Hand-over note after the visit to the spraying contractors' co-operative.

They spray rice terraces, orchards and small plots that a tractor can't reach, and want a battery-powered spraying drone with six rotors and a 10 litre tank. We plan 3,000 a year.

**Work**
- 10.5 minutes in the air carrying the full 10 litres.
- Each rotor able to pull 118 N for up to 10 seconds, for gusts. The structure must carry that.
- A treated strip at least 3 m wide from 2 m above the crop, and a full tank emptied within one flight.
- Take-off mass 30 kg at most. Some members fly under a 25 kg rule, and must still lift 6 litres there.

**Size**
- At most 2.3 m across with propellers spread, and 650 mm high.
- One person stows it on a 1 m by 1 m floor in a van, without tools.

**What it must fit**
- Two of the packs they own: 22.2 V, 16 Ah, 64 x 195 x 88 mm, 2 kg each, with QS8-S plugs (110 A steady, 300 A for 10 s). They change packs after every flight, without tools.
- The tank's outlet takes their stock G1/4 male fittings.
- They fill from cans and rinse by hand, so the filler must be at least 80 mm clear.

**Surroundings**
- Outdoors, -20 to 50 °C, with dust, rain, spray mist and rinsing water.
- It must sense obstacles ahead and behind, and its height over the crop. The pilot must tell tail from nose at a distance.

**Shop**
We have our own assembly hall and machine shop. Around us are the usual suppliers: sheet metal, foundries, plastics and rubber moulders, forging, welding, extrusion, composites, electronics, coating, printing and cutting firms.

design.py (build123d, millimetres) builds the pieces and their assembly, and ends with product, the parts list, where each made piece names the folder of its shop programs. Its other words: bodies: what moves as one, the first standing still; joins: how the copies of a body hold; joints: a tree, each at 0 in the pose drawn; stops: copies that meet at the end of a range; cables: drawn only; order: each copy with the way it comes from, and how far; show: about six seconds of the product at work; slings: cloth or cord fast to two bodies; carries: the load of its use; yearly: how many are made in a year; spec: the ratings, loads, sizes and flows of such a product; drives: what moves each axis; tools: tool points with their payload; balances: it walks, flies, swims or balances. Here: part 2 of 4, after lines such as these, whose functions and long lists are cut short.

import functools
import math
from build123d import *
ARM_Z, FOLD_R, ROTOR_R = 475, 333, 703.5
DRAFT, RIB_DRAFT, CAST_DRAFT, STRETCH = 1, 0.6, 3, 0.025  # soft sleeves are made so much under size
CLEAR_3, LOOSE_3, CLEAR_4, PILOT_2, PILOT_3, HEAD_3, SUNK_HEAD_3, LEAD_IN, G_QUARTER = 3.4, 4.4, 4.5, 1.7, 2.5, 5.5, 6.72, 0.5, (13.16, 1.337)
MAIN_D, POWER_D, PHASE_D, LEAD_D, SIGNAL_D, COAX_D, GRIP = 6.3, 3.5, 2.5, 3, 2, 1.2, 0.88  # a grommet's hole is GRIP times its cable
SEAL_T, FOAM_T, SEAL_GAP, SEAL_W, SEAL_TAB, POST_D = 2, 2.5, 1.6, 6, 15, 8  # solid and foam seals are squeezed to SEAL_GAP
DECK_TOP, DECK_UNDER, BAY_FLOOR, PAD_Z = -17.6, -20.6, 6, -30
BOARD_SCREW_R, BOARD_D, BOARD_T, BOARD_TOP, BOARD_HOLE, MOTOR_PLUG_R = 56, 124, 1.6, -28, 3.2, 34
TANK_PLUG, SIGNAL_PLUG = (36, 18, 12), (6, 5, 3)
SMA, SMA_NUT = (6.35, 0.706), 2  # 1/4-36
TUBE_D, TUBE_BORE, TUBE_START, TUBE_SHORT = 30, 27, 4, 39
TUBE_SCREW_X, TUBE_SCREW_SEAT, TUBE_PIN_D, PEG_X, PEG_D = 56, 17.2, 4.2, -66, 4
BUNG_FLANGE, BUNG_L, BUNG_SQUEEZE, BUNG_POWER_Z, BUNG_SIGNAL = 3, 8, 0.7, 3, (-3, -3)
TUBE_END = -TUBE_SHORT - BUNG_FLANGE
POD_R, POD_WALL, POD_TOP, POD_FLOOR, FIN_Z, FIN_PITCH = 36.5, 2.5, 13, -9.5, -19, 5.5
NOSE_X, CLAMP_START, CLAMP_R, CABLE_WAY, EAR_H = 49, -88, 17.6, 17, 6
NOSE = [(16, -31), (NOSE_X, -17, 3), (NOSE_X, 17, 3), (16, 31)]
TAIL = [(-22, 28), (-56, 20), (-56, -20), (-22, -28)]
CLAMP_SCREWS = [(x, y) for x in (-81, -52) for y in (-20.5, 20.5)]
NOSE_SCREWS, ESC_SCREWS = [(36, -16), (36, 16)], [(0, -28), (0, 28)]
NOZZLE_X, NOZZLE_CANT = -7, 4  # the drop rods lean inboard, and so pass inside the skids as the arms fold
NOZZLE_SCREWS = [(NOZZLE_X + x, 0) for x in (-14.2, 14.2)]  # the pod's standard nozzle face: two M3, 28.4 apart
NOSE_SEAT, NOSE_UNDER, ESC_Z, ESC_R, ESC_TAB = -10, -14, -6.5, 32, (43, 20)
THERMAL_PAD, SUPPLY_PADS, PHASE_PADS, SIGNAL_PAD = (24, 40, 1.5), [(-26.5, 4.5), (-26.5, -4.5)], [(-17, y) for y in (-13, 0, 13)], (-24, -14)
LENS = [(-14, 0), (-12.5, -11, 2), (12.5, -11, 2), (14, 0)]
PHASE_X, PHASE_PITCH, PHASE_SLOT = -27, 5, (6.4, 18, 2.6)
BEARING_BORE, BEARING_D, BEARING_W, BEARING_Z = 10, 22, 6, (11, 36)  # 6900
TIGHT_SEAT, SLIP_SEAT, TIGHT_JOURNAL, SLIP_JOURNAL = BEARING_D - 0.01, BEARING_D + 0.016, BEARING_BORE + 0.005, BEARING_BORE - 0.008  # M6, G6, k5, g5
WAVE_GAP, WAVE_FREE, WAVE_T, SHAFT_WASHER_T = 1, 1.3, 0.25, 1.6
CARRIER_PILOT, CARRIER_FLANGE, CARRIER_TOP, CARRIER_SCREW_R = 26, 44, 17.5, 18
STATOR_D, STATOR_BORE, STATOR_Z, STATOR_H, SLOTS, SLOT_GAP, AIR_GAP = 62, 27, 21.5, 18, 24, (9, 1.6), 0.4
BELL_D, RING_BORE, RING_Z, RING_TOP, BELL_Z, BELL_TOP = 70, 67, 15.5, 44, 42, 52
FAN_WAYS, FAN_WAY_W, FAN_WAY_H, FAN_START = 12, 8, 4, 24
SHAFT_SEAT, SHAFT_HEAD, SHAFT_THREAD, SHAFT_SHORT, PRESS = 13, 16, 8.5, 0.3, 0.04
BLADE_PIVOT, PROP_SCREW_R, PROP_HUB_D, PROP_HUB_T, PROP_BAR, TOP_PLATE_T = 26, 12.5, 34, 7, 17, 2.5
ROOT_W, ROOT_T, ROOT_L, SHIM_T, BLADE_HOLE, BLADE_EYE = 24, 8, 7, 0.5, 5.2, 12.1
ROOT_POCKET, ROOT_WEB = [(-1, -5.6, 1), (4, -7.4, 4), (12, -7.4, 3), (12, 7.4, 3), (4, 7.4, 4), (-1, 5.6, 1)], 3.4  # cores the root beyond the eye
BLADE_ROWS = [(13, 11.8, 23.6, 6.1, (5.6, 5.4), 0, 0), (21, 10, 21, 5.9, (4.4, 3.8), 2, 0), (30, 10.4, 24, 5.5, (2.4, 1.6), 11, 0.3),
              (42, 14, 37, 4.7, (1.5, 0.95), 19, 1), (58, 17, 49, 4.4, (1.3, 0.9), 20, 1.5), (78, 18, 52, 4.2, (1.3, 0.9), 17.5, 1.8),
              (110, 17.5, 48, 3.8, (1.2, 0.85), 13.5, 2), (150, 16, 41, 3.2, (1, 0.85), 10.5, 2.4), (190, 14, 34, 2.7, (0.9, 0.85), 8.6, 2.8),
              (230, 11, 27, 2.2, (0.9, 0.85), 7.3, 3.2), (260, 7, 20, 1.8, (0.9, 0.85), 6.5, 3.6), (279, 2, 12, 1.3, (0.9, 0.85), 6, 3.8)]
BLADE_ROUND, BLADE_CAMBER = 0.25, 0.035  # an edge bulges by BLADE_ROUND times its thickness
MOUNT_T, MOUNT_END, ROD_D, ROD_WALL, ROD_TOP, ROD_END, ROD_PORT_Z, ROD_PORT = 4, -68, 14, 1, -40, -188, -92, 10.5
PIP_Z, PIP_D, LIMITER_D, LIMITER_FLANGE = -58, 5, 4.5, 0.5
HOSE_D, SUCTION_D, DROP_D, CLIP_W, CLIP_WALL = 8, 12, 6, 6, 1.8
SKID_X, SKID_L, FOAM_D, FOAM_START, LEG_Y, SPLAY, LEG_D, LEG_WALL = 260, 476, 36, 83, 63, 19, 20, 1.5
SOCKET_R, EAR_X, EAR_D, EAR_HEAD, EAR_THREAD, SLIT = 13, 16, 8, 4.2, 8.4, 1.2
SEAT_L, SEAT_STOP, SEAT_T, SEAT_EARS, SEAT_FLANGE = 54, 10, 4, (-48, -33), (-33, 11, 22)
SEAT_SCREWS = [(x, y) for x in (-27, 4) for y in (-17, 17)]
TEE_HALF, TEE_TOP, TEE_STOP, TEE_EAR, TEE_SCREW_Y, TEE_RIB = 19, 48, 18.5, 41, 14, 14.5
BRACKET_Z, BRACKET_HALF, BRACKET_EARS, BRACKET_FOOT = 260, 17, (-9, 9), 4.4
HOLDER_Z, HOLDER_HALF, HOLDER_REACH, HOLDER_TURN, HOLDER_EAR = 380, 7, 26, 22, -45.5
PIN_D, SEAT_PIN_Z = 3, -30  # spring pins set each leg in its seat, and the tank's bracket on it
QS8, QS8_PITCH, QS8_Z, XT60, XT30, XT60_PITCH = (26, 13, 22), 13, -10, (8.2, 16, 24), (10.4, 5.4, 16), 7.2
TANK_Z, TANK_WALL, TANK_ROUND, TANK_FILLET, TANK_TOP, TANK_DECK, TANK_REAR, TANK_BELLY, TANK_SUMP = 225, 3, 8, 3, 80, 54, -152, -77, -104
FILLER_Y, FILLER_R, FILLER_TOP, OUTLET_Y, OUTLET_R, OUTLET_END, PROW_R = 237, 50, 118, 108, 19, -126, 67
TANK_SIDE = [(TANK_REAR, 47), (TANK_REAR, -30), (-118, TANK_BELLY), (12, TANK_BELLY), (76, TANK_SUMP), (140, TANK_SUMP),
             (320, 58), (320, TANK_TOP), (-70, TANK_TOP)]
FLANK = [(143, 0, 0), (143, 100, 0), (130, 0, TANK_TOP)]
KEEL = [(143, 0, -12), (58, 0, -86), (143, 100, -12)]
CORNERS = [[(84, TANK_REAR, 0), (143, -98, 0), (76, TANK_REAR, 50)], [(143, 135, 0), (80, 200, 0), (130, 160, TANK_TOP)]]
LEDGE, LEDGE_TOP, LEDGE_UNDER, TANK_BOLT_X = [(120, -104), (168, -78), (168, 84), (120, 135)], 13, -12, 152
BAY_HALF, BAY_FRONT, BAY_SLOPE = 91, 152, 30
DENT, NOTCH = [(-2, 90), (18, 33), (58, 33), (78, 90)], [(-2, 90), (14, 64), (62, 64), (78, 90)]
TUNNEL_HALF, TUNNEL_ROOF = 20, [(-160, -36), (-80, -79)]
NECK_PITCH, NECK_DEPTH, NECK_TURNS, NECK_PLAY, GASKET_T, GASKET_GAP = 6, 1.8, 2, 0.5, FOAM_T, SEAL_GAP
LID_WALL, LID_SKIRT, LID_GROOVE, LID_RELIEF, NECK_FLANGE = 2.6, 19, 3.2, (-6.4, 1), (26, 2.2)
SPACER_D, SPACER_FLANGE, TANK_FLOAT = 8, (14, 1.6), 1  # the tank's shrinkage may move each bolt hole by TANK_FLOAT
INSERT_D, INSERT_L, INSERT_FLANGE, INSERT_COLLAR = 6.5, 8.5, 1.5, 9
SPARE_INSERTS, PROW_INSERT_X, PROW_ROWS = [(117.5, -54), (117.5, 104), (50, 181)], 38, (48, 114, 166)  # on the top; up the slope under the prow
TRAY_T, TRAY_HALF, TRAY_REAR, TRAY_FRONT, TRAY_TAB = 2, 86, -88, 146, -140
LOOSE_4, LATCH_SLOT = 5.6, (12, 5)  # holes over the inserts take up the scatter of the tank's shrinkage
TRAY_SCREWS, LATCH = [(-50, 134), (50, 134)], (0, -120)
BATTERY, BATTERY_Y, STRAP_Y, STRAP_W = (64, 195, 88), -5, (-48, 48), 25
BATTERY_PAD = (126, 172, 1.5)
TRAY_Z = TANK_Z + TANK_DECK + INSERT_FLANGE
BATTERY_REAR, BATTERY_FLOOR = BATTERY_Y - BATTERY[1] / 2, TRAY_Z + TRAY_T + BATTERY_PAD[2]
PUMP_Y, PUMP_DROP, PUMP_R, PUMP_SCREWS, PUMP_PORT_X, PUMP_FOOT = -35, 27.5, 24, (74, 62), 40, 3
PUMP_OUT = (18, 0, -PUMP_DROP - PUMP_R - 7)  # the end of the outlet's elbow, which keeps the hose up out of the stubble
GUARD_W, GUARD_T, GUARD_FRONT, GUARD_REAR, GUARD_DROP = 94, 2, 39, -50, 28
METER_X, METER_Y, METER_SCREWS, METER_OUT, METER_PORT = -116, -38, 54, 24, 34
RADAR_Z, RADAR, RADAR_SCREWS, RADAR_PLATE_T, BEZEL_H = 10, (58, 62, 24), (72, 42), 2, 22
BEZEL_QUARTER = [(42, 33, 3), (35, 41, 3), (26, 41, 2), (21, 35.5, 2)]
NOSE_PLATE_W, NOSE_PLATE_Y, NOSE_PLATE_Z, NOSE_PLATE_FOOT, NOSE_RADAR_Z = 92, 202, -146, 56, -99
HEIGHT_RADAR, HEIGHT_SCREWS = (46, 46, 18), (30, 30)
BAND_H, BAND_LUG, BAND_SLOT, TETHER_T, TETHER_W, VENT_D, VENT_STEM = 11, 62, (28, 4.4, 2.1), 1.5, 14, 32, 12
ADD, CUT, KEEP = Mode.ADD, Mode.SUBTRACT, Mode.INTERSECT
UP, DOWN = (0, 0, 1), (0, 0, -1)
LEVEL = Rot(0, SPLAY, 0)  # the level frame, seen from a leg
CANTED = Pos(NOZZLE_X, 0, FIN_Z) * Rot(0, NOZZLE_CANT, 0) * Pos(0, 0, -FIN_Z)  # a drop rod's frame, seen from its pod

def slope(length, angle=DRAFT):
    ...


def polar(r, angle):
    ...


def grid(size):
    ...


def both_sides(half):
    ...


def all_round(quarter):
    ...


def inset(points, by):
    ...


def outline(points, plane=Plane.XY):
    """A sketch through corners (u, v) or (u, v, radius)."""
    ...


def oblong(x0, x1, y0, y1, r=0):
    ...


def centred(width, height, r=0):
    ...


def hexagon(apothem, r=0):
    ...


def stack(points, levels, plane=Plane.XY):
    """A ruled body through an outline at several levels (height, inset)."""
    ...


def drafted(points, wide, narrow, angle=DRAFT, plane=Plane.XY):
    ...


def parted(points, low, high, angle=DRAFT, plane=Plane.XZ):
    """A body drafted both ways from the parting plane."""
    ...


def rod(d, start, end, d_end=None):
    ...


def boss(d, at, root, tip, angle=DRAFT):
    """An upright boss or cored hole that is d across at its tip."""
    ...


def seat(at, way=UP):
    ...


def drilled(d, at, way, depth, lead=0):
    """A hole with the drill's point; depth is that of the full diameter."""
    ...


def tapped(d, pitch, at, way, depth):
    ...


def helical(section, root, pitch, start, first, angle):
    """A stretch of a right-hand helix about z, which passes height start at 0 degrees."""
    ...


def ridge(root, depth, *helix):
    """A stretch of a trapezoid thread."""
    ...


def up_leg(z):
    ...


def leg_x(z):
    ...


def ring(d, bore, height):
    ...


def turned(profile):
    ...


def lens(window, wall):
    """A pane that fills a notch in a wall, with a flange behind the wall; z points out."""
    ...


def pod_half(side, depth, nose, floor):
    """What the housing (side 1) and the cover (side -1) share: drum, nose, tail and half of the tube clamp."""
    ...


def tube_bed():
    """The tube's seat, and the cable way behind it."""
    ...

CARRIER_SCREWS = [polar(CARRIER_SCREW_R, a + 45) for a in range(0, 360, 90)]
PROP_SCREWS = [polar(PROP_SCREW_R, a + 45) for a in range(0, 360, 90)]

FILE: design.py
def make_pod_housing(finished=True):
    with BuildPart() as part:
        add(pod_half(1, POD_TOP, [(0, 0), (6, 0.3), (POD_TOP - 1.5, 7)], 6))
        add([boss(7, at, 8, 0, CAST_DRAFT) for at in NOSE_SCREWS])
        add(tube_bed(), mode=CUT)
        # A peg in the tube's hole clocks the pod and keeps it on
        add(boss(PEG_D - 0.1, (PEG_X, 0), TUBE_D / 2 + 0.5, TUBE_BORE / 2, CAST_DRAFT))
        # The halves stay apart on their gasket, so that the screws squeeze the tube
        split(bisect_by=Plane.XY.offset(SEAL_GAP))
        # The controller hangs on two posts: its leads are soldered from below, and the cover comes off without a wire
        add([boss(6.2, at, CARRIER_FOOT + 0.5, ESC_Z + BOARD_T, 2) for at in ESC_SCREWS])
        add(Pos(PHASE_X, 0) * drafted(centred(*PHASE_SLOT), CARRIER_FOOT, POD_TOP, 6), mode=CUT)
        add(boss(CARRIER_PILOT - 2, (0, 0), POD_TOP - 4, POD_TOP + 1, 6), mode=CUT)
        if finished:
            Hole(CARRIER_PILOT / 2)
            add([rod(CLEAR_3, (*at, -1), (*at, POD_TOP + 1)) for at in CARRIER_SCREWS + CLAMP_SCREWS], mode=CUT)
            add([tool for at in NOSE_SCREWS for tool in tapped(3, 0.5, (*at, 0), UP, 7)], mode=CUT)
            add([tool for at in ESC_SCREWS for tool in tapped(3, 0.5, (*at, ESC_Z + BOARD_T), UP, 7.4)], mode=CUT)
    return part.part


def make_pod_cover(finished=True):
    under = POD_FLOOR - POD_WALL
    with BuildPart() as fins:
        add([drafted(oblong(k * FIN_PITCH - 1.3, k * FIN_PITCH + 1.3, -40, 40), under + 1, FIN_Z, CAST_DRAFT) for k in range(-5, 6)])
        add(drafted(oblong(-40, 40, -2, 2), under + 1, FIN_Z, CAST_DRAFT))
        revolve(outline([(0, under + 1), (POD_R - 1.5, under + 1), (POD_R - 2, under - 3), (POD_R - 8, FIN_Z), (0, FIN_Z)], Plane.XZ), Axis.Z, mode=KEEP)
    with BuildPart() as part:
        add(pod_half(-1, -under, [(0, 0), (-NOSE_UNDER, slope(-NOSE_UNDER, CAST_DRAFT))], -POD_FLOOR - 0.5))
        add(fins.part)
        for x in (-73, -67, -61, -44):
            revolve(outline([(x - 1.5, 0), (x - 0.6, FIN_Z), (x + 0.6, FIN_Z), (x + 1.5, 0)]), Axis.X, 180)
        add(drafted(oblong(NOSE_X - 7, NOSE_X - POD_WALL, -15.4, 15.4), 0, NOSE_UNDER + 1.8, CAST_DRAFT), mode=CUT)
        add([boss(7, at, under + 1, 0, CAST_DRAFT) for at in NOSE_SCREWS] + [boss(7, at, under + 1, FIN_Z, CAST_DRAFT) for at in NOZZLE_SCREWS])
        # A plinth with a shallow seat for the thermal pad
        add(drafted(inset(centred(*THERMAL_PAD[:2], 1), -1.6), POD_FLOOR, ESC_Z - 0.8, 10))
        extrude(outline(inset(centred(*THERMAL_PAD[:2], 1), -0.1), Plane.XY.offset(ESC_Z)), -THERMAL_PAD[2], mode=CUT)
        add(tube_bed(), mode=CUT)
        extrude(outline(LENS, Plane.YZ.offset(NOSE_X - 5)), 6, mode=CUT)
        add([boss(6.2, at, FIN_Z, NOSE_SEAT, 5) for at in NOSE_SCREWS], mode=CUT)
        if finished:
            add([rod(CLEAR_3, (*at, 1), (*at, NOSE_SEAT)) for at in NOSE_SCREWS] + [rod(3, (*at, 1), (*at, -EAR_H)) for at in CLAMP_SCREWS], mode=CUT)
            add([tool for at in NOZZLE_SCREWS for tool in tapped(3, 0.5, (*at, FIN_Z), UP, 6.8)], mode=CUT)
    return part.part


def make_pod_gasket():
    """Its two ends press on the flange of the cable bung."""
    with BuildPart() as part:
        with BuildSketch():
            add(outline(TAIL))
            for wall, mode in ((0, ADD), (POD_WALL, CUT)):
                Circle(POD_R - wall, mode=mode)
                add(outline(inset(NOSE, wall)), mode=mode)
            with Locations(*NOSE_SCREWS):
                Circle(4.6)
                Circle(CLEAR_3 / 2, mode=CUT)
            for x, half in ((TUBE_END, POD_R), (-TUBE_SHORT, TUBE_D / 2), (-30, CABLE_WAY / 2)):
                add(outline(oblong(CLAMP_START, x, -half, half)), mode=CUT)
        extrude(amount=SEAL_T)
    return part.part


def make_cable_bung():
    """Shuts the pod off from the arm tube and grips its three cables; z runs along the arm from the tube's end, y up."""
    flange, plug = TUBE_D / 2 + BUNG_SQUEEZE, TUBE_BORE / 2 * (1 + STRETCH)
    with BuildPart() as part:
        revolve(outline([(0, -BUNG_L), (plug - 1, -BUNG_L), (plug - 0.1, 1.5 - BUNG_L), (plug, 0), (flange, 0), (flange - 0.05, BUNG_FLANGE), (11, BUNG_FLANGE),
                         (10.5, 4 - BUNG_L), (0, 4 - BUNG_L)], Plane.XZ), Axis.Z)
        with Locations(*[(y, BUNG_POWER_Z) for _, y in SUPPLY_PADS]):
            Hole(GRIP * POWER_D / 2)
        with Locations(BUNG_SIGNAL):
            Hole(GRIP * SIGNAL_D / 2)
    return part.part


def make_phase_grommet():
    slot = centred(*PHASE_SLOT)
    with BuildPart() as part:
        add([drafted(inset(slot, -0.25), CARRIER_FOOT, POD_TOP, 6), drafted(inset(slot, -1), POD_TOP, POD_TOP + 1.2, 6),
             drafted(inset(slot, -0.7), CARRIER_FOOT, CARRIER_FOOT - 0.8, 40)])
        with GridLocations(0, PHASE_PITCH, 1, 3):
            Hole(GRIP * PHASE_D / 2)
    return part.part


def make_pod_lens():
    return lens(LENS, POD_WALL + 0.5)


def make_speed_controller():
    with BuildPart() as part:
        with BuildSketch():
            Circle(ESC_R)
            Rectangle(*ESC_TAB, align=(Align.MIN, Align.CENTER))
            for places, d in ((ESC_SCREWS, BOARD_HOLE), (SUPPLY_PADS, 3), (PHASE_PADS, 2.15)):
                with Locations(*places):
                    Circle(d / 2, mode=CUT)
        extrude(amount=BOARD_T)
    return part.part


CARRIER_FOOT = POD_TOP - POD_WALL
CARRIER_OUTSIDE = [(CARRIER_PILOT / 2 - 0.43, CARRIER_FOOT), (CARRIER_PILOT / 2 - 0.03, CARRIER_FOOT + 0.4),
                   (CARRIER_PILOT / 2 - 0.03, POD_TOP), (CARRIER_FLANGE / 2, POD_TOP),
                   (CARRIER_FLANGE / 2, CARRIER_TOP), (15, CARRIER_TOP), (15, STATOR_Z), (STATOR_BORE / 2 - 0.02, STATOR_Z),
                   (STATOR_BORE / 2 - 0.02, BELL_Z - LEAD_IN), (STATOR_BORE / 2 - 0.52, BELL_Z)]
CARRIER_INSIDE = [(BEARING_D / 2 + 0.4, BELL_Z), (SLIP_SEAT / 2, BELL_Z - 0.4), (SLIP_SEAT / 2, BEARING_Z[1] - WAVE_GAP), (9.5, BEARING_Z[1] - WAVE_GAP),
                  (9.5, BEARING_Z[0] + BEARING_W), (TIGHT_SEAT / 2, BEARING_Z[0] + BEARING_W), (TIGHT_SEAT / 2, CARRIER_FOOT + 0.4), (BEARING_D / 2 + 0.4, CARRIER_FOOT)]


def make_stator_carrier():
    with BuildPart() as part:
        revolve(outline(CARRIER_OUTSIDE + CARRIER_INSIDE, Plane.XZ), Axis.Z)
        with Locations(*CARRIER_SCREWS):
            Hole(1.5)
    return part.part


BELL_CROWN = [(SHAFT_SEAT / 2, BELL_TOP - 0.4), (SHAFT_SEAT / 2 + 0.4, BELL_TOP), (28, BELL_TOP), (BELL_D / 2 - 1, BELL_TOP - 2),
              (BELL_D / 2, BELL_TOP - 3), (BELL_D / 2, RING_TOP + 0.4)]
BELL_SPIGOT = [(BELL_D / 2 - 0.4, RING_TOP), (RING_BORE / 2 + PRESS, RING_TOP), (RING_BORE / 2 + PRESS, BELL_Z - 1.9), (RING_BORE / 2 - 0.4, BELL_Z - 2.3)]
BELL_HOLLOW = [(31.5, BELL_Z - 2.3), (31.5, RING_TOP), (SHAFT_SEAT / 2, RING_TOP)]


def make_rotor_bell():
    """The spigot that takes the ring's torque is knurled. The vents are a radial fan, which draws air in under the ring and up between the coils."""
    with BuildPart() as part:
        revolve(outline(BELL_CROWN + BELL_SPIGOT + BELL_HOLLOW, Plane.XZ), Axis.Z)
        with BuildSketch(Plane.XY.offset(RING_TOP + FAN_WAY_H)):
            with PolarLocations(FAN_START + BELL_D / 8, FAN_WAYS):
                SlotCenterToCenter(BELL_D / 4, FAN_WAY_W)
        extrude(amount=-BELL_Z, mode=CUT)
        with Locations(*PROP_SCREWS):
            Hole(1.5)
    return part.part


RING_OUTSIDE = [(BELL_D / 2 - 0.3, RING_TOP), (BELL_D / 2, RING_TOP - 0.3), (BELL_D / 2, RING_Z)]
RING_INSIDE = [(RING_BORE / 2 + 0.4, RING_TOP), (RING_BORE / 2, RING_TOP - 0.4), (RING_BORE / 2, RING_Z)]


def make_rotor_ring():
    return turned(RING_OUTSIDE + RING_INSIDE[::-1])


SHAFT_END, SHAFT_TOP = BEARING_Z[0] + SHAFT_SHORT, BELL_TOP + PROP_HUB_T - 1
SHAFT_OUTSIDE = [(BEARING_BORE / 2 - LEAD_IN, SHAFT_END), (SLIP_JOURNAL / 2, SHAFT_END + LEAD_IN), (SLIP_JOURNAL / 2, BEARING_Z[1] - 1),
                 (TIGHT_JOURNAL / 2, BEARING_Z[1]), (TIGHT_JOURNAL / 2, BELL_Z),
                 ((SHAFT_SEAT + PRESS) / 2 - 0.3, BELL_Z), ((SHAFT_SEAT + PRESS) / 2, BELL_Z + 0.8), ((SHAFT_SEAT + PRESS) / 2, BELL_TOP),
                 (SHAFT_HEAD / 2 - 0.02, BELL_TOP), (SHAFT_HEAD / 2 - 0.02, SHAFT_TOP - LEAD_IN), (SHAFT_HEAD / 2 - 0.52, SHAFT_TOP)]


def make_rotor_shaft():
    with BuildPart() as part:
        revolve(outline([(0, SHAFT_END), *SHAFT_OUTSIDE, (0, SHAFT_TOP)], Plane.XZ), Axis.Z)
        add(tapped(4, 0.7, (0, 0, SHAFT_END), UP, SHAFT_THREAD), mode=CUT)
    return part.part


def make_blade_hub():
    with BuildPart() as part:
        with BuildSketch() as sketch:
            Circle(PROP_HUB_D / 2)
            SlotCenterToCenter(2 * BLADE_PIVOT, PROP_BAR)
            fillet([v for v in sketch.vertices() if abs(v.X) < PROP_HUB_D / 2], 9)
            Circle(SHAFT_HEAD / 2, mode=CUT)
            with Locations(*PROP_SCREWS):
                Circle(CLEAR_3 / 2, mode=CUT)
            with GridLocations(2 * BLADE_PIVOT, 0, 2, 1):
                Circle(2.5, mode=CUT)  # M5
        extrude(amount=PROP_HUB_T)
    return part.part


TOP_PLATE = all_round([(BLADE_PIVOT + PROP_BAR / 2, PROP_BAR / 2, 8), (18, PROP_BAR / 2, 8), (12, 6, 8)])
TOP_PLATE_SLOT = (22, 4)


def make_blade_plate():
    with BuildPart() as part:
        with BuildSketch():
            add(outline(TOP_PLATE))
            SlotCenterToCenter(*TOP_PLATE_SLOT, mode=CUT)
            with GridLocations(2 * BLADE_PIVOT, 0, 2, 1):
                Circle(BLADE_HOLE / 2, mode=CUT)
        extrude(amount=TOP_PLATE_T)
    return part.part


def aerofoil(hand, x, lead, chord, thick, ends, pitch, lift):
    """Two skins, joined by a round nose and a round tail."""
    nose, tail = (BLADE_ROUND * end for end in ends)

    def skin(side):
        for u in (0, 0.04, 0.12, 0.25, 0.42, 0.6, 0.8, 1):
            y, body, core = lead - nose - u * (chord - nose - tail), 2.6 * math.sqrt(u) * (1 - u), ends[0] + u * (ends[1] - ends[0])
            camber = 4 * BLADE_CAMBER * chord * u * (1 - u) * min(pitch / 6, 1)
            yield Vector(x, hand * y, lift + slope(y, pitch) + camber + side * (core + (thick - core) * body) / 2)

    upper, lower = list(skin(1)), list(skin(-1))
    steps = list(range(len(upper)))
    front, back = ((upper[k] + lower[k]) / 2 + Vector(0, hand * out) for k, out in ((0, nose), (-1, -tail)))
    return Face(Wire([Edge.make_spline(upper, parameters=steps), Edge.make_three_point_arc(upper[-1], back, lower[-1]),
                      Edge.make_spline(lower[::-1], parameters=steps), Edge.make_three_point_arc(lower[0], front, upper[0])]))


def blade(hand):
    r, flat = ROOT_W / 2, ROOT_W / 2 - BLADE_ROUND * ROOT_T
    with BuildPart() as part:
        with BuildSketch(Plane.YZ) as half:
            with BuildLine():
                Polyline((flat, -ROOT_T / 2), (0, -ROOT_T / 2), (0, ROOT_T / 2), (flat, ROOT_T / 2))
                ThreePointArc((flat, ROOT_T / 2), (r, 0), (flat, -ROOT_T / 2))
            make_face()
        revolve(axis=Axis.Z, revolution_arc=180)
        extrude(half.sketch + half.sketch.mirror(Plane.XZ), ROOT_L, dir=(1, 0, 0))
        loft([aerofoil(hand, ROOT_L, r, ROOT_W, ROOT_T, (ROOT_T, ROOT_T), 0, 0), aerofoil(hand, *BLADE_ROWS[0])])
        loft([aerofoil(hand, *row) for row in BLADE_ROWS])
        Hole(BLADE_EYE / 2)
        add([drafted(ROOT_POCKET, s * ROOT_T / 2 * 1.2, s * ROOT_WEB / 2, 10) for s in (-1, 1)], mode=CUT)
    return part.part


def make_blade_ccw():
    return blade(1)


def make_blade_cw():
    return blade(-1)


def make_nozzle_mount():
    with BuildPart() as stem:
        add(rod(21.5, (0, 0, FIN_Z - MOUNT_T + 1), (0, 0, MOUNT_END), 18.5))
        add([rod(ROD_D * (1 - STRETCH), (0, 0, ROD_TOP), (0, 0, MOUNT_END)), rod(ROD_D - 4, (0, 0, FIN_Z), (0, 0, ROD_TOP), ROD_D - 3)], mode=CUT)
        # Two pips spring into the rod's cross hole
        add([rod(PIP_D, (0, s * (ROD_D / 2 + 0.2), PIP_Z), (0, s * (ROD_D / 2 - ROD_WALL), PIP_Z), PIP_D - 1.4) for s in (-1, 1)])
    with BuildPart() as part:
        extrude(outline(centred(40, 24, 11), Plane((NOZZLE_X, 0, FIN_Z))), -MOUNT_T)
        add(CANTED * stem.part)
        with Locations(*NOZZLE_SCREWS):
            Hole(LIMITER_D / 2)
    return part.part


def make_drop_rod():
    with BuildPart() as part:
        add(Pos(0, 0, ROD_END) * ring(ROD_D, ROD_D - 2 * ROD_WALL, ROD_TOP - ROD_END))
        add([rod(ROD_PORT, (0, 0, ROD_PORT_Z), (-ROD_D, 0, ROD_PORT_Z)), rod(PIP_D, (0, -ROD_D, PIP_Z), (0, ROD_D, PIP_Z))], mode=CUT)
    return part.part


# ---- Landing gear. The clamps' bores are drilled to take their draft away
LEG_LENGTH = round(up_leg(ARM_Z + PAD_Z) - SEAT_STOP - TEE_STOP, 1)


def ears(heights):
    def ear(z):
        return [parted(oblong(8, EAR_X, z - 1.8, z + 1.8), 0.4 - EAR_THREAD, EAR_HEAD - 0.4),
                *(rod(EAR_D, (EAR_X, 0, z), (EAR_X, y, z), EAR_D - 2 * slope(abs(y))) for y in (-EAR_HEAD, EAR_THREAD))]
    return [shape for z in heights for shape in ear(z)]


def ear_holes(heights):
    return [rod(d, (EAR_X, 0, z), (EAR_X, y, z)) for z in heights for d, y in ((CLEAR_3, -EAR_HEAD), (PILOT_3, EAR_THREAD))]


def ear_seat(z):
    return seat((EAR_X, -EAR_HEAD, z), (0, -1, 0))


def clamp_core(mouth, end, slit_end, d_end=LEG_D - 2):
    """The core of a leg clamp, with the blade that forms its slit."""
    out = mouth + math.copysign(25, mouth - end)
    fin = drafted(oblong(0, EAR_X + EAR_D, -SLIT / 2, SLIT / 2), slit_end, out, -RIB_DRAFT)
    return rod(LEG_D - 0.6, (0, 0, mouth), (0, 0, end), d_end).fuse(fin, rod(LEG_D - 0.6, (0, 0, mouth), (0, 0, out), LEG_D))


SEAT_CORE = (-SEAT_L - 1, 6, SEAT_EARS[1] + 10)
TEE_CORE = (TEE_TOP + 1, TEE_STOP, TEE_STOP + 4, LEG_D - 1.4)
BRACKET_CORE = (BRACKET_HALF + 1, -BRACKET_HALF, -BRACKET_HALF, LEG_D - 1.4)
HOLDER_CORE = (HOLDER_HALF + 1, -HOLDER_HALF - 1, -HOLDER_HALF - 1, LEG_D - 1)
SEAT_UNDER = SEAT_T - slope(SEAT_SCREWS[1][1], RIB_DRAFT)


def pin_hole(z):
    return rod(PIN_D, (0, -SOCKET_R, z), (0, SOCKET_R, z))


def socket_wall(low, high):
    return outline([(0, low), (LEG_D / 2 - 1, low), (SOCKET_R, low + 0.8), (SOCKET_R, high - 0.8), (LEG_D / 2 - 1, high), (0, high)], Plane.XZ)


def make_leg_seat(finished=True):
    inner, outer, half = SEAT_FLANGE
    with BuildPart() as part:
        revolve(socket_wall(-SEAT_L, 8), Axis.Z)
        add(LEVEL * parted(oblong(inner, outer, -SEAT_T, 2), -half, half, RIB_DRAFT))
        add([parted([(inner + 3, 9), (-11, -38), (-11, 3)], -1.6, 1.6), parted(oblong(0.2 - SOCKET_R, -9, -SEAT_L, 2 - SEAT_L), -2.5, 2.5), *ears(SEAT_EARS)])
        split(bisect_by=Plane(LEVEL), keep=Keep.BOTTOM)
        add([clamp_core(*SEAT_CORE), *ear_holes(SEAT_EARS)], mode=CUT)
        if finished:
            add([drilled(LEG_D, (0, 0, -SEAT_L), UP, SEAT_L - SEAT_STOP, LEAD_IN)] + [LEVEL * rod(CLEAR_3, (*at, 1), (*at, -SEAT_T)) for at in SEAT_SCREWS]
                + [pin_hole(SEAT_PIN_Z)], mode=CUT)
    return part.part


TEE_SEAT = TEE_RIB - slope(TEE_SCREW_Y, RIB_DRAFT)


def tee_core():
    return clamp_core(*TEE_CORE).fuse(boss(LEG_D - 2.8, (0, 0), TEE_STOP + 1, 6.5) - rod(2 * SOCKET_R - 1, (0, -20, 0), (0, 20, 0)))


def make_skid_tee(finished=True):
    with BuildPart() as part:
        revolve(socket_wall(0, TEE_TOP), Axis.Z)
        add([rod(2 * SOCKET_R + 1, (0, 0, 0), (0, s * TEE_HALF, 0), 2 * SOCKET_R + 0.4) for s in (-1, 1)])
        add([parted(oblong(-TEE_RIB, TEE_RIB, -4, 4, 1), -TEE_HALF, TEE_HALF, RIB_DRAFT), parted(oblong(-2, 2, -SOCKET_R - 0.7, -11), -2, 2), *ears([TEE_EAR])])
        add([tee_core(), *ear_holes([TEE_EAR])] + [rod(LEG_D - 1, (0, 0, 0), (0, s * TEE_HALF, 0), LEG_D - 0.5) for s in (-1, 1)], mode=CUT)
        if finished:
            add([drilled(LEG_D, (0, 0, TEE_TOP), DOWN, TEE_TOP - TEE_STOP, LEAD_IN), rod(LEG_D + 0.1, (0, -TEE_HALF, 0), (0, TEE_HALF, 0))], mode=CUT)
            add([rod(CLEAR_3, (-20, s * TEE_SCREW_Y, 0), (20, s * TEE_SCREW_Y, 0)) for s in (-1, 1)], mode=CUT)
    return part.part


BRACKET_BOLT = LEVEL * Pos(TANK_BOLT_X - leg_x(BRACKET_Z), 0, TANK_Z + LEDGE_TOP - BRACKET_Z)  # on the tank's ledge


def make_tank_bracket(finished=True):
    block = [(slope(3, SPLAY) - 8.5, 0), (22, 0), (14, 33), (-8.5, 30, 4), (-8.5, 3)]
    nut_trap, pockets = oblong(PRESS - 5, 5 - PRESS, BRACKET_FOOT, 16), [[(7.6, 2.6), (19, 2.6), (14.4, 16), (7.6, 16)],
                                                                [(-5.15, 18.5), (13.5, 18.5), (9.7, 29.6), (-5.15, 27.5)]]
    with BuildPart() as part:
        revolve(socket_wall(-BRACKET_HALF, BRACKET_HALF), Axis.Z)
        with BuildPart():
            add(BRACKET_BOLT * parted(block, -7, 7, RIB_DRAFT))
            # The nut is pressed in from one side as far as it goes, and stays there
            add(BRACKET_BOLT * stack(nut_trap, [(-5.8, 0.06), (0, 0), (6.4, -0.07), (8, -1)], Plane.XZ), mode=CUT)
            add([BRACKET_BOLT * drafted(shape, s * 8, s * 1.2, DRAFT, Plane.XZ) for shape in pockets for s in (-1, 1)], mode=CUT)
        add(ears(BRACKET_EARS))
        add([clamp_core(*BRACKET_CORE), *ear_holes(BRACKET_EARS)], mode=CUT)
        add(parted(oblong(-LEG_D / 2 - 3, 20, -40, -BRACKET_HALF), -9, 9, -DRAFT), mode=CUT)
        if finished:
            add([drilled(LEG_D, (0, 0, -BRACKET_HALF), UP, 40, LEAD_IN), BRACKET_BOLT * rod(SPACER_D + 0.2, (0, 0, -1), (0, 0, BRACKET_FOOT + 1)), pin_hole(0)],
                mode=CUT)
    return part.part


SOCKET_EAR = Pos(HOLDER_EAR + EAR_X, 0) * Rot(0, 180, 0)  # takes a leg clamp's ear to the far end of the plug holder


def holder_pocket():
    """The socket's pocket, with the slit across which a screw draws it shut."""
    levels = [(-HOLDER_HALF - 1, 0.04), (HOLDER_HALF + 1, -0.11)]
    return (Pos(-HOLDER_REACH, 0) * stack(centred(*QS8[:2], 1), levels)).fuse(stack(oblong(HOLDER_EAR - EAR_D, -HOLDER_REACH, -SLIT / 2, SLIT / 2), levels))


def make_plug_holder(finished=True):
    reach, half = HOLDER_REACH + QS8[0] / 2 + 2.4, QS8[1] / 2 + 2.4
    with BuildPart() as part:
        revolve(socket_wall(-HOLDER_HALF, HOLDER_HALF), Axis.Z)
        add([parted(oblong(-reach, -7, -HOLDER_HALF - 0.2, HOLDER_HALF - 1), -half, half), *ears([0]), *(SOCKET_EAR * shape for shape in ears([0]))])
        add([clamp_core(*HOLDER_CORE), holder_pocket(), *ear_holes([0]), *(SOCKET_EAR * shape for shape in ear_holes([0]))], mode=CUT)
        if finished:
            add(drilled(LEG_D, (0, 0, -HOLDER_HALF - 0.2), UP, 20, LEAD_IN + 0.2), mode=CUT)
    return part.part


LEG_PINS = [up_leg(BRACKET_Z) - TEE_STOP, up_leg(ARM_Z + PAD_Z) + SEAT_PIN_Z - TEE_STOP]


def make_leg():
    with BuildPart() as part:
        add(ring(LEG_D, LEG_D - 2 * LEG_WALL, LEG_LENGTH))
        add([pin_hole(z) for z in LEG_PINS], mode=CUT)
    return part.part


SKID_BOLTS = [a * LEG_Y + b * TEE_SCREW_Y for a in (-1, 1) for b in (-1, 1)]


def make_skid():
    with BuildPart() as part:
        with BuildSketch(Plane.XZ):
            Circle(LEG_D / 2)
            Circle(LEG_D / 2 - LEG_WALL, mode=CUT)
        extrude(amount=SKID_L / 2, both=True)
        add([rod(CLEAR_3, (-LEG_D, y, 0), (LEG_D, y, 0)) for y in SKID_BOLTS], mode=CUT)
    return part.part


FOAM_BORE = LEG_D * (1 - 2 * STRETCH)


def make_skid_sleeve():
    return ring(FOAM_D, FOAM_BORE, SKID_L / 2 - FOAM_START)


# ---- Tank. It is rotationally moulded, since a blown wall thins through in the battery bay
def facet(points, by=0):
    """The plane through three points of the tank's skin, moved inward; z points out."""
    a, b, c = map(Vector, points)
    out = (b - a).cross(c - a).normalized()
    out *= math.copysign(1, out.dot(a))
    return Plane(a - out * by, z_dir=out)

@functools.cache
def tank_core():
    """The tank with sharp edges, smaller all round by the radius of its edges."""
    by, lean = TANK_ROUND, math.radians(BAY_SLOPE)
    with BuildPart() as part:
        Box(400, 600, 300)
        for points in (FLANK, *CORNERS):
            for side in (-1, 1):
                split(bisect_by=facet([(side * x, y, z) for x, y, z in points], by), keep=Keep.BOTTOM)
        with BuildSketch():
            with Locations((0, FILLER_Y)):
                Circle(PROW_R - by)
            x, y = polar(PROW_R - by, 12)
            add(outline(both_sides([(x + slope(120, 12), FILLER_Y + y - 120), (x, FILLER_Y + y)])))
        extrude(amount=150, both=True)
        extrude(outline(inset(TANK_SIDE, by), Plane.YZ), 200, both=True, mode=KEEP)
        for side in (-1, 1):
            split(bisect_by=facet([(side * x, y, z) for x, y, z in KEEL], by), keep=Keep.BOTTOM)
        extrude(outline(inset(both_sides(LEDGE), by), Plane.XY.offset(LEDGE_UNDER + by)), LEDGE_TOP - LEDGE_UNDER - 2 * by)
        bay = inset(oblong(-BAY_HALF, BAY_HALF, -250, BAY_FRONT), -by * (1 - math.sin(lean)) / math.cos(lean))
        add(drafted(bay, TANK_DECK - by, TANK_TOP, -BAY_SLOPE), mode=CUT)
        extrude(outline(inset(NOTCH, -by), Plane.YZ), 200, both=True, mode=CUT)
    return part.part


def creases(body):
    """The sharp inside edges of a body."""
    beside = {}
    for face in body.faces():
        for edge in face.edges():
            beside.setdefault(edge, []).append(face)
    normals = {edge: [face.normal_at(edge @ 0.5) for face in faces] for edge, faces in beside.items() if len(faces) == 2}
    return [edge for edge, (a, b) in normals.items() if a.get_angle(b) > 20 and body.is_inside(edge @ 0.5 + (a - b).normalized() * 0.2)]


def tank_body(wall, past=0):
    """The outside, or with a wall the room inside, 12 litres to the brim; past lengthens the neck."""
    lift, lean = wall * math.tan(math.pi / 8), wall * math.tan(math.pi / 6)
    (y0, z0), (y1, z1) = TUNNEL_ROOF
    roof = Plane((0, y0, z0), x_dir=(1, 0, 0), z_dir=(0, z1 - z0, y0 - y1))
    with BuildPart() as part:
        add(tank_core())
        offset(amount=TANK_ROUND - wall, kind=Kind.ARC)
        # The groove under the tail, and a hand hold in each flank
        add(drafted(inset(oblong(-TUNNEL_HALF, TUNNEL_HALF, -100, 60), -lean), -wall, 30, -30, roof), mode=CUT)
        dent = drafted(inset(DENT, -lift), 124 - wall, 142 - wall, -45, Plane.YZ)
        add([dent, dent.mirror(Plane.YZ)], mode=CUT)
        root = TANK_TOP - wall
        neck = [(0, root - 1), (FILLER_R + 2, root - 1), (FILLER_R + 2, root), (FILLER_R - wall, root, 2 + wall), (FILLER_R - wall, FILLER_TOP + past), (0, FILLER_TOP + past)]
        add(Pos(0, FILLER_Y) * Solid.revolve(outline(neck, Plane.XZ), 360, Axis.Z))
        fillet(creases(part.solid()), TANK_FILLET + wall)
        # A tube joins the walls of the ledge round each bolt's spacer
        r, low, high = SPACER_D / 2 + TANK_FLOAT + wall, LEDGE_UNDER + wall, LEDGE_TOP - wall
        tube = outline([(0, low - 1), (r + 1.2, low - 1), (r, low + 0.2), (r + 0.25, high - LEAD_IN), (r + LEAD_IN + 1, high + 1), (0, high + 1)],
                       Plane.XZ)
        add([Pos(*at) * Solid.revolve(tube, 360, Axis.Z) for at in grid((2 * TANK_BOLT_X, 2 * LEG_Y))], mode=CUT)
    return part.part


FILLER = Pos(0, FILLER_Y, FILLER_TOP)  # on a neck's rim, z pointing out
OUTLET = Pos(0, OUTLET_Y, OUTLET_END) * Rot(180, 0, 0)
NECK_START = -NECK_PITCH * NECK_TURNS - 2


def filler_thread():
    # The neck shrinks 1.3 clear of the mould's grooves, and bends between its short ridges for the rest
    return [FILLER * ridge(FILLER_R, NECK_DEPTH, NECK_PITCH, NECK_START, 90 * k + 27, 36) for k in range(4 * NECK_TURNS)]


def make_outlet_neck():
    """About its rim. So narrow a thread can't leave the tank's mould: it is moulded apart and spin-welded on"""
    (flange, t), root, bore = NECK_FLANGE, OUTLET_END - TANK_SUMP, OUTLET_R - TANK_WALL
    with BuildPart() as part:
        revolve(outline([(bore, 0), (OUTLET_R, 0), (OUTLET_R - 0.1, root + t + 0.3, 0.8), (flange, root + t), (flange, root), (OUTLET_R - 0.1, root),
                         (OUTLET_R - 0.4, root - t), (bore + 0.5, root - t)], Plane.XZ), Axis.Z)
        # Flats take the thread away where the slides meet
        flats = parted(centred(2 * OUTLET_R - 0.4, 60), -flange, flange)
        add([ridge(OUTLET_R, NECK_DEPTH, NECK_PITCH, NECK_START, 180 * k + 2, 176) & flats for k in range(2 * NECK_TURNS)])
    return part.part


def meter_face():
    """On the left side of the keel: z points out, y forward."""
    keel = facet([(-x, y, z) for x, y, z in KEEL])
    z = keel.origin.Z - (METER_X - keel.origin.X) * keel.z_dir.X / keel.z_dir.Z
    return Plane((METER_X, METER_Y, z), x_dir=Vector(0, 1, 0).cross(keel.z_dir), z_dir=keel.z_dir).location


RADAR_FACE = Plane.XZ.offset(-TANK_REAR).location * Pos(0, RADAR_Z)
PROW_SLOPE = Vector(0, *TANK_SIDE[6]) - Vector(0, *TANK_SIDE[5])
PROW = Plane((0, *TANK_SIDE[5]), x_dir=(-1, 0, 0), z_dir=(0, PROW_SLOPE.Z, -PROW_SLOPE.Y)).location  # z points out, y up the slope
TANK_INSERTS = ([seat((*at, TANK_DECK)) for at in (*TRAY_SCREWS, LATCH)] + [seat((x, PUMP_Y + y, TANK_BELLY), DOWN) for x, y in grid(PUMP_SCREWS)]
                + [RADAR_FACE * Pos(*at) for at in grid(RADAR_SCREWS)] + [meter_face() * Pos(0, s * METER_SCREWS / 2) for s in (-1, 1)]
                + [PROW * Pos(s * PROW_INSERT_X, y) for y in PROW_ROWS for s in (-1, 1)] + [seat((s * x, y, TANK_TOP)) for x, y in SPARE_INSERTS for s in (-1, 1)])


def insert_rooms(wall=0):
    """The inserts' pockets, or with a wall what they take from the room inside the tank."""
    room = Solid.revolve(outline([(0, 1), (INSERT_D / 2 + wall, 1), (INSERT_D / 2 + wall, -INSERT_L - wall, wall), (0, -INSERT_L - wall)], Plane.XZ), 360, Axis.Z)
    return [place * room for place in TANK_INSERTS]


def make_tank():
    with BuildPart() as part:
        add(tank_body(0))
        add(filler_thread())
        add([tank_body(TANK_WALL, 1) - insert_rooms(TANK_WALL), *insert_rooms()], mode=CUT)
        add(rod(2 * OUTLET_R, (0, OUTLET_Y, TANK_SUMP), (0, OUTLET_Y, TANK_SUMP + TANK_WALL)), mode=CUT)
    return part.part


LID_TOP, LID_THREAD = GASKET_GAP + LID_WALL, NECK_START - 1.27  # the groove's lower wall, which bears under the neck's ridges


def lid_shell(r, grips, grip_d, finished):
    """A screw cap about the rim of a neck of radius r."""
    bore, root = r + NECK_PLAY, r + NECK_PLAY + NECK_DEPTH
    with BuildPart() as part:
        revolve(outline([(0, LID_TOP), (root + 1.7, LID_TOP, 2), (root + 2.1, 2 - LID_SKIRT), (root + 4.4, 2 - LID_SKIRT), (root + 4.5, -LID_SKIRT),
                         (0, -LID_SKIRT)], Plane.XZ), Axis.Z)
        with PolarLocations(root + 3.2 - grip_d / 2, grips, 180 / grips):
            add(boss(grip_d, (0, 0), 1 - LID_SKIRT, LID_TOP - 2.2))
        revolve(outline([(0, GASKET_GAP), (bore - 0.13, GASKET_GAP), (bore + 0.1, 2 - LID_SKIRT), (root + 0.1, -LID_SKIRT), (0, -LID_SKIRT)],
                        Plane.XZ), Axis.Z, mode=CUT)
        if finished:
            # The thread is too deep to strip off a core, and is chased on the lathe
            revolve(outline(oblong(0, root, *LID_RELIEF), Plane.XZ), Axis.Z, mode=CUT)
            for k in range(-3, 3):
                add(helical(oblong(r, root - 0.05, 0, LID_GROOVE), r, NECK_PITCH, LID_THREAD, 180 * k + 5, 180), mode=CUT)
    return part.part


VENT_SEAT = LID_TOP + 3.4


def make_filler_cap(finished=True):
    with BuildPart() as part:
        add(lid_shell(FILLER_R, 12, 22, finished))
        # A raised rim and spokes stiffen the top; the collar in the middle carries the tether and the vent
        revolve(outline([(42, LID_TOP), (43, LID_TOP + 1), (49, LID_TOP + 1), (50, LID_TOP)], Plane.XZ), Axis.Z)
        with PolarLocations(0, 6):
            add(drafted(oblong(19, 45, -2.5, 2.5), LID_TOP, LID_TOP + 0.8, 30))
        add([boss(28, (0, 0), LID_TOP, LID_TOP + 1.2, 30), rod(18, (0, 0, LID_TOP), (0, 0, VENT_SEAT))])
        add(boss(VENT_STEM, (0, 0), 0, LID_TOP + 4, RIB_DRAFT), mode=CUT)
    return part.part


OUTLET_BOSS = 12


def make_outlet_cap(finished=True):
    with BuildPart() as part:
        add(lid_shell(OUTLET_R, 10, 5, finished))
        add(boss(19, (0, 0), LID_TOP - 1, OUTLET_BOSS))
        add(boss(10, (0, 0), 0, OUTLET_BOSS + 1), mode=CUT)
        if finished:
            Hole(G_QUARTER[0] / 2)  # G1/4
    return part.part


def gasket_size(neck_r):
    """The bottom of the cap's bore grips the gasket."""
    return 2 * neck_r + 1.4, 2 * neck_r - 10


def make_filler_gasket():
    return ring(*gasket_size(FILLER_R), GASKET_T)


def make_outlet_gasket():
    return ring(*gasket_size(OUTLET_R), GASKET_T)


BAND_Z = TANK_TOP + 2.5


def band_slots():
    return [Pos(0, 0, BAND_H / 2) * drafted(centred(*BAND_SLOT), s * (FILLER_R + 5), s * (FILLER_R - 6), 2, Plane.YZ) for s in (1, -1)]


def make_neck_band():
    with BuildPart() as part:
        add([boss(2 * FILLER_R + 5, (0, 0), 0, BAND_H), drafted(oblong(-3.8, 3.8, FILLER_R, BAND_LUG + 4, 2), 0, BAND_H)])
        add(boss(2 * FILLER_R * (1 - STRETCH), (0, 0), 0, BAND_H, RIB_DRAFT), mode=CUT)
        with Locations((0, BAND_LUG)):
            Hole(PILOT_3 / 2)
        add(band_slots(), mode=CUT)
    return part.part


TETHER_RISE = FILLER_TOP + LID_TOP + 1.5 - BAND_Z - BAND_H  # from the lower leg's underside to the upper leg's
TETHER_BEND, TETHER_EYE, TETHER_TAIL = 6, (27, 19), 5


def make_cap_tether():
    """From the screw on the neck band; x points forward."""
    r = (TETHER_RISE + TETHER_T) / 2
    with BuildPart() as part:
        with BuildSketch(Plane.XZ):
            with Locations((TETHER_BEND, r)):
                Circle(r)
                Circle(r - TETHER_T, mode=CUT)
                Rectangle(r, 2 * r, align=(Align.MAX, Align.CENTER), mode=CUT)
        extrude(amount=TETHER_W / 2, both=True)
        with BuildSketch():
            add(outline(oblong(-TETHER_TAIL, TETHER_BEND, -TETHER_W / 2, TETHER_W / 2)))
            Circle(CLEAR_3 / 2, mode=CUT)
        with BuildSketch(Plane.XY.offset(TETHER_RISE)):
            add(outline(oblong(-BAND_LUG, TETHER_BEND, -TETHER_W / 2, TETHER_W / 2)))
            with Locations((-BAND_LUG, 0)):
                Circle(TETHER_EYE[0] / 2)
                Circle(TETHER_EYE[1] / 2, mode=CUT)
        extrude(amount=TETHER_T)
    return part.part


STRAP_X = BATTERY[0] + 0.5 + INSERT_FLANGE / 2


def make_battery_plate():
    with BuildPart() as part:
        with BuildSketch():
            add(outline(both_sides([(16, TRAY_TAB, 8), (27, TRAY_TAB + 22, 8), (30, TRAY_REAR, 6), (TRAY_HALF, TRAY_REAR, 6), (TRAY_HALF, TRAY_FRONT, 16)])))
            with Locations(*[(s * x, y) for s in (-1, 1) for x in (STRAP_X, STRAP_X + 11) for y in (*STRAP_Y, 108)], *[(0, y) for y in (-48, 20, 88)]):
                SlotOverall(STRAP_W + 7, 4, rotation=90, mode=CUT)
            for side in (-1, 1):
                with Locations(*[(side * 33, -52 + 18 * k) for k in range(10)]):
                    SlotOverall(52, 6, rotation=-side * 35, mode=CUT)
            with Locations(*TRAY_SCREWS):
                Circle(LOOSE_4 / 2, mode=CUT)
            with Locations(LATCH):
                SlotOverall(*LATCH_SLOT, rotation=90, mode=CUT)
        extrude(amount=TRAY_T)
    return part.part


def make_battery_pad():
    with BuildPart() as part:
        extrude(outline(centred(*BATTERY_PAD[:2], 6)), BATTERY_PAD[2])
    return part.part


def make_pump_guard():
    t = GUARD_T
    with BuildPart() as part:
        extrude(outline([(GUARD_FRONT, 0), (GUARD_REAR, 0, 2 * t), (GUARD_REAR, -GUARD_DROP), (GUARD_REAR + t, -GUARD_DROP), (GUARD_REAR + t, -t, t),
                         (GUARD_FRONT, -t)], Plane.YZ), GUARD_W / 2, both=True)
        with Locations(*grid(PUMP_SCREWS)):
            Hole(LOOSE_4 / 2)
    return part.part


def make_radar_plate():
    with BuildPart() as part:
        extrude(outline(all_round(BEZEL_QUARTER)), RADAR_PLATE_T)
        extrude(outline(centred(40, 44, 6)), RADAR_PLATE_T, mode=CUT)
        with Locations(*grid(RADAR_SCREWS)):
            Hole(LOOSE_4 / 2)
    return part.part


def nose_plate_corners():
    """Its outer skin (y, z): down the prow's slope, down behind the radar, and back along the foot."""
    top = (PROW * Pos(0, PROW_ROWS[-1] + 10, INSERT_FLANGE + RADAR_PLATE_T)).position
    return [(top.Y, top.Z), (NOSE_PLATE_Y, top.Z - (top.Y - NOSE_PLATE_Y) * PROW_SLOPE.Z / PROW_SLOPE.Y), (NOSE_PLATE_Y, NOSE_PLATE_Z),
            (NOSE_PLATE_Y - NOSE_PLATE_FOOT, NOSE_PLATE_Z)]


NOSE_RADAR = Plane((0, NOSE_PLATE_Y, NOSE_RADAR_Z), x_dir=(1, 0, 0), z_dir=(0, 1, 0)).location
HEIGHT_MOUNT = Plane((0, NOSE_PLATE_Y - NOSE_PLATE_FOOT + HEIGHT_RADAR[1] / 2, NOSE_PLATE_Z), x_dir=(1, 0, 0), z_dir=DOWN).location
PROW_SCREWS = [PROW * Pos(s * PROW_INSERT_X, y, INSERT_FLANGE + RADAR_PLATE_T) for y in PROW_ROWS[1:] for s in (-1, 1)]
NOSE_PLATE_HOLES = [(LOOSE_4, PROW_SCREWS), (CLEAR_4, [NOSE_RADAR * Pos(*at) for at in grid(RADAR_SCREWS)]),
                    (CLEAR_3, [HEIGHT_MOUNT * Pos(*at) for at in grid(HEIGHT_SCREWS)])]


def make_nose_plate():
    t, out = RADAR_PLATE_T, Plane(PROW).z_dir
    top, knee, heel, toe = nose_plate_corners()
    with BuildPart() as part:
        extrude(outline([top, (*knee, t), (*heel, 2 * t), toe, (toe[0], toe[1] + t), (heel[0] - t, heel[1] + t, t),
                         (knee[0] - t, knee[1] + t * (out.Y - 1) / out.Z, 2 * t), (top[0] - t * out.Y, top[1] - t * out.Z)], Plane.YZ), NOSE_PLATE_W / 2, both=True)
        add([place * rod(d, (0, 0, 1), (0, 0, -t - 1)) for d, places in NOSE_PLATE_HOLES for place in places], mode=CUT)
    return part.part


BEZEL_SEAT, BEZEL_LIP, BEZEL_NOTCH = 18, 2, [(-3, 0), (-2.5, 8, 2), (2.5, 8, 2), (3, 0)]
BEZEL_POCKET = [(32.6, 26), (39.8, 26), (39.8, 32), (34, 38.8), (27, 38.8), (24, 34.6), (29, 34.6), (32.6, 31)]


def make_radar_bezel():
    width, height, _ = RADAR
    with BuildPart() as part:
        add(drafted(all_round(BEZEL_QUARTER), 0, BEZEL_H))
        add([drafted(centred(width + 3.2, height + 3.2, 5), 0, BEZEL_H - BEZEL_LIP), drafted(centred(width + 0.6, height + 0.6, 4), BEZEL_H - 3, BEZEL_H + 1)],
            mode=CUT)
        for x, y in grid(RADAR_SCREWS):
            add([boss(LOOSE_4, (x, y), 0, BEZEL_H, RIB_DRAFT), boss(8, (x, y), BEZEL_H + 1, BEZEL_SEAT)], mode=CUT)
        add([Pos(x, y) * drafted(centred(6.5, 13.5, 2), BEZEL_H + 1, 2.5) for x, y in grid((RADAR_SCREWS[0], 17))], mode=CUT)
        add([drafted([(sx * x, sy * y) for x, y in BEZEL_POCKET], 0, BEZEL_H - 2.5) for sx, sy in grid((2, 2))], mode=CUT)
        extrude(outline(BEZEL_NOTCH, Plane.YZ), 50, mode=CUT)
    return part.part


# ---- Bought parts
def socket_screw(d, length, head=None, low=None):
    """ISO 4762; with head (across, high), ISO 7380; with the height of a low head, DIN 7984."""
    across, high = head or ({2: 4, 3: HEAD_3, 4: 7, 5: 8.5, 6: 10}[d], low or d)
    top = [(across / 2, 0.15 * high), (0.456 * across, 0.4 * high), (0.2 * across, high)] if head else [(across / 2, 0.9 * high), (0.45 * across, high)]
    with BuildPart() as part:
        revolve(outline([(0, -length), (0.38 * d, -length), (d / 2, 0.12 * d - length), (d / 2, 0), (across / 2, 0), *top, (0, high)], Plane.XZ), Axis.Z)
        extrude(outline(hexagon(d * (0.3 if head else 0.4)), Plane.XY.offset(high)), -0.55 * high, mode=CUT)
    return part.part


def sunk_screw(length):
    """ISO 10642 M3."""
    with BuildPart() as part:
        revolve(outline([(0, -length), (1.5, -length), (1.5, 1.5 - SUNK_HEAD_3 / 2), (SUNK_HEAD_3 / 2, 0), (0, 0)], Plane.XZ), Axis.Z)
        extrude(outline(hexagon(1)), -1.1, mode=CUT)
    return part.part


def lock_nut(d, flats, height, overall):
    with BuildPart() as part:
        extrude(outline(hexagon(flats / 2), Plane.XY.rotated((0, 0, 30))), height)
        add(rod(0.94 * flats, (0, 0, height), (0, 0, overall), 0.8 * flats))
        Hole(d / 2)
    return part.part


def module(width, length, height, r=3):
    with BuildPart() as part:
        extrude(outline(centred(width, length, r)), height)
        chamfer(part.edges().group_by(Axis.Z)[-1], r / 3)
    return part.part


def make_stator():
    with BuildPart() as part:
        add(ring(STATOR_D, STATOR_BORE, STATOR_H))
        revolve(outline(oblong(19, STATOR_D / 2 - 2, -3, STATOR_H + 3, 2.5), Plane.XZ), Axis.Z)
        with PolarLocations(STATOR_D / 2, SLOTS, 180 / SLOTS):
            Box(2 * SLOT_GAP[0], SLOT_GAP[1], 3 * STATOR_H, mode=CUT)
    return part.part


def make_wave_washer():
    """Three waves, at their free height."""
    def section(angle):
        z = (WAVE_FREE - WAVE_T) * (1 - math.cos(math.radians(3 * angle))) / 2
        return Rot(0, 0, angle) * outline(oblong(8.5, BEARING_D / 2 - 0.2, z, z + WAVE_T), Plane.XZ)

    with BuildPart() as part:
        for first in range(0, 360, 120):
            loft([section(first + angle) for angle in range(0, 121, 15)])
    return part.part


def make_battery():
    width, length, height = BATTERY
    with BuildPart() as part:
        extrude(outline(centred(width, height, 6), Plane.XZ), length / 2, both=True)
        extrude(outline(centred(width - 14, height - 16, 20), Plane.XZ.offset(length / 2)), -1.5, mode=CUT)
    return part.part


def make_battery_strap():
    t = INSERT_FLANGE
    loop = oblong(-STRAP_X - t / 2, STRAP_X + t / 2, -t, BATTERY_FLOOR - TRAY_Z + BATTERY[2] + t)
    loop = [(x, z, 7 if z > 0 else 2) for x, z, _ in loop]
    with BuildPart() as part:
        extrude(outline(loop, Plane.XZ), STRAP_W / 2, both=True)
        extrude(outline(inset(loop, t), Plane.XZ), STRAP_W / 2, both=True, mode=CUT)
    return part.part


def make_pump_shaft(air_gap=0):
    """The pump motor's rotor on its 8 mm shaft"""
    with BuildPart() as part:
        add(rod(8, (-45, 0, -PUMP_DROP), (20, 0, -PUMP_DROP)))
        add(rod(36 + 2 * air_gap, (-38, 0, -PUMP_DROP), (6, 0, -PUMP_DROP)))
    return part.part


def make_pump():
    """Hangs from its foot; the inlet points forward, and an elbow turns the outlet to the left."""
    z = -PUMP_DROP
    with BuildPart() as part:
        extrude(outline(centred(PUMP_SCREWS[0] + 12, PUMP_SCREWS[1] + 12, 6)), -PUMP_FOOT)
        extrude(outline(oblong(-20, 30, -12, 12)), -8)
        add(rod(2 * PUMP_R - 4, (-45, 0, z), (14, 0, z)))
        extrude(outline(oblong(-PUMP_R, PUMP_R, z - PUMP_R, z + PUMP_R, 14), Plane.YZ.offset(12)), 39)
        add([rod(19, (PUMP_PORT_X, 0, z), (PUMP_PORT_X, PUMP_R + 2, z)), rod(14, (PUMP_PORT_X, 0, z), (PUMP_PORT_X, 0, z - PUMP_R - 14)),
             rod(12, (PUMP_PORT_X, 0, PUMP_OUT[2]), PUMP_OUT)])
        add(make_pump_shaft(0.3), mode=CUT)
        with Locations(*grid(PUMP_SCREWS)):
            Hole(LOOSE_4 / 2, PUMP_FOOT)
    return part.part


def make_height_radar():
    with BuildPart() as part:
        add(module(*HEIGHT_RADAR, 4))
        add([rod(3, (*at, 0), (*at, 8)) for at in grid(HEIGHT_SCREWS)], mode=CUT)
    return part.part


def make_tank_plug():
    """Plug and socket, latched together along x."""
    length, width, height = TANK_PLUG
    with BuildPart() as part:
        extrude(outline(centred(width - 2, height - 2, 3), Plane.YZ), length / 2, both=True)
        extrude(outline(centred(width, height, 4), Plane.YZ), length / 4, both=True)
    return part.part


def make_flow_meter():
    with BuildPart() as part:
        extrude(outline(centred(16, METER_SCREWS + 12, 6)), 3)
        revolve(outline([(0, 0), (21, 0), (21, METER_OUT + 11, 3), (13, METER_OUT + 11), (12, METER_OUT + 16), (0, METER_OUT + 16)], Plane.XZ), Axis.Z)
        add(rod(19, (-METER_PORT, 0, METER_OUT), (METER_PORT, 0, METER_OUT)))
        add(rod(9, (-METER_PORT, 0, METER_OUT), (METER_PORT, 0, METER_OUT)), mode=CUT)
        with GridLocations(0, METER_SCREWS, 1, 2):
            Hole(LOOSE_4 / 2)
    return part.part


def push_in_end(d, reach):
    r = d / 2
    return [(0, 0), (r + 2, 0), (r + 2, reach - 9), (r + 3, reach - 8), (r + 3, reach - 3), (r + 1.2, reach - 3), (r + 1.2, reach - 1.5),
            (r + 3, reach - 1.5), (r + 3, reach), (0, reach)]


def fitting(d, reach, *ways):
    """A push-in fitting for hose of diameter d."""
    with BuildPart() as part:
        Sphere(d / 2 + 2.6)
        for way in ways:
            revolve(outline(push_in_end(d, reach), Plane(seat((0, 0, 0), way) * Plane.XZ.location)), Axis((0, 0, 0), way))
        Sphere(d / 2 - 0.6, mode=CUT)
        add([rod(d - 2, (0, 0, 0), Vector(way) * reach) for way in ways], mode=CUT)
    return part.part


ELBOW_REACH, TEE_REACH, REDUCER_REACH, OUTLET_STEM = 24, 18, 16, 15


def make_outlet_elbow():
    """G1/4 to 12 mm hose; the stem points to -z."""
    with BuildPart() as part:
        add(fitting(SUCTION_D, ELBOW_REACH, (-1, 0, 0)))
        extrude(outline(hexagon(8.5), Plane.XY.offset(-OUTLET_STEM)), 8.5)
        add(rod(G_QUARTER[0], (0, 0, -OUTLET_STEM), (0, 0, -OUTLET_STEM - 8)))
        add(rod(9, (0, 0, 0), (0, 0, -OUTLET_STEM - 8)), mode=CUT)
    return part.part


def make_hose_reducer():
    wide, narrow = (push_in_end(d, REDUCER_REACH)[2:] for d in (HOSE_D, DROP_D))
    with BuildPart() as part:
        revolve(outline([(-x, r) for r, x in wide[::-1]] + [(x, r) for r, x in narrow]), Axis.X)
        add(rod(DROP_D - 2, (-REDUCER_REACH, 0, 0), (REDUCER_REACH, 0, 0)), mode=CUT)
    return part.part


def make_aerial_nut():
    with BuildPart() as part:
        extrude(outline(hexagon(4)), SMA_NUT)
        Hole(SMA[0] / 2)
    return part.part


def grommet(hole, wall, leads, barb=2.5):
    """leads: place and diameter of each cable that it grips."""
    r, lip = hole / 2, 1.5
    with BuildPart() as part:
        revolve(outline([(0, 0), (r - 2, 0), (r - 2, lip), (r + barb, lip, 1), (r + barb, 0), (r, 0), (r, -wall), (r + 2.5, -wall),
                         (r + 2.5, -wall - lip, 1), (r - 2, -wall - lip), (r - 2, -wall), (0, -wall)], Plane.XZ), Axis.Z)
        for x, y, d in leads:
            with Locations((x, y)):
                Hole(GRIP * d / 2)
    return part.part
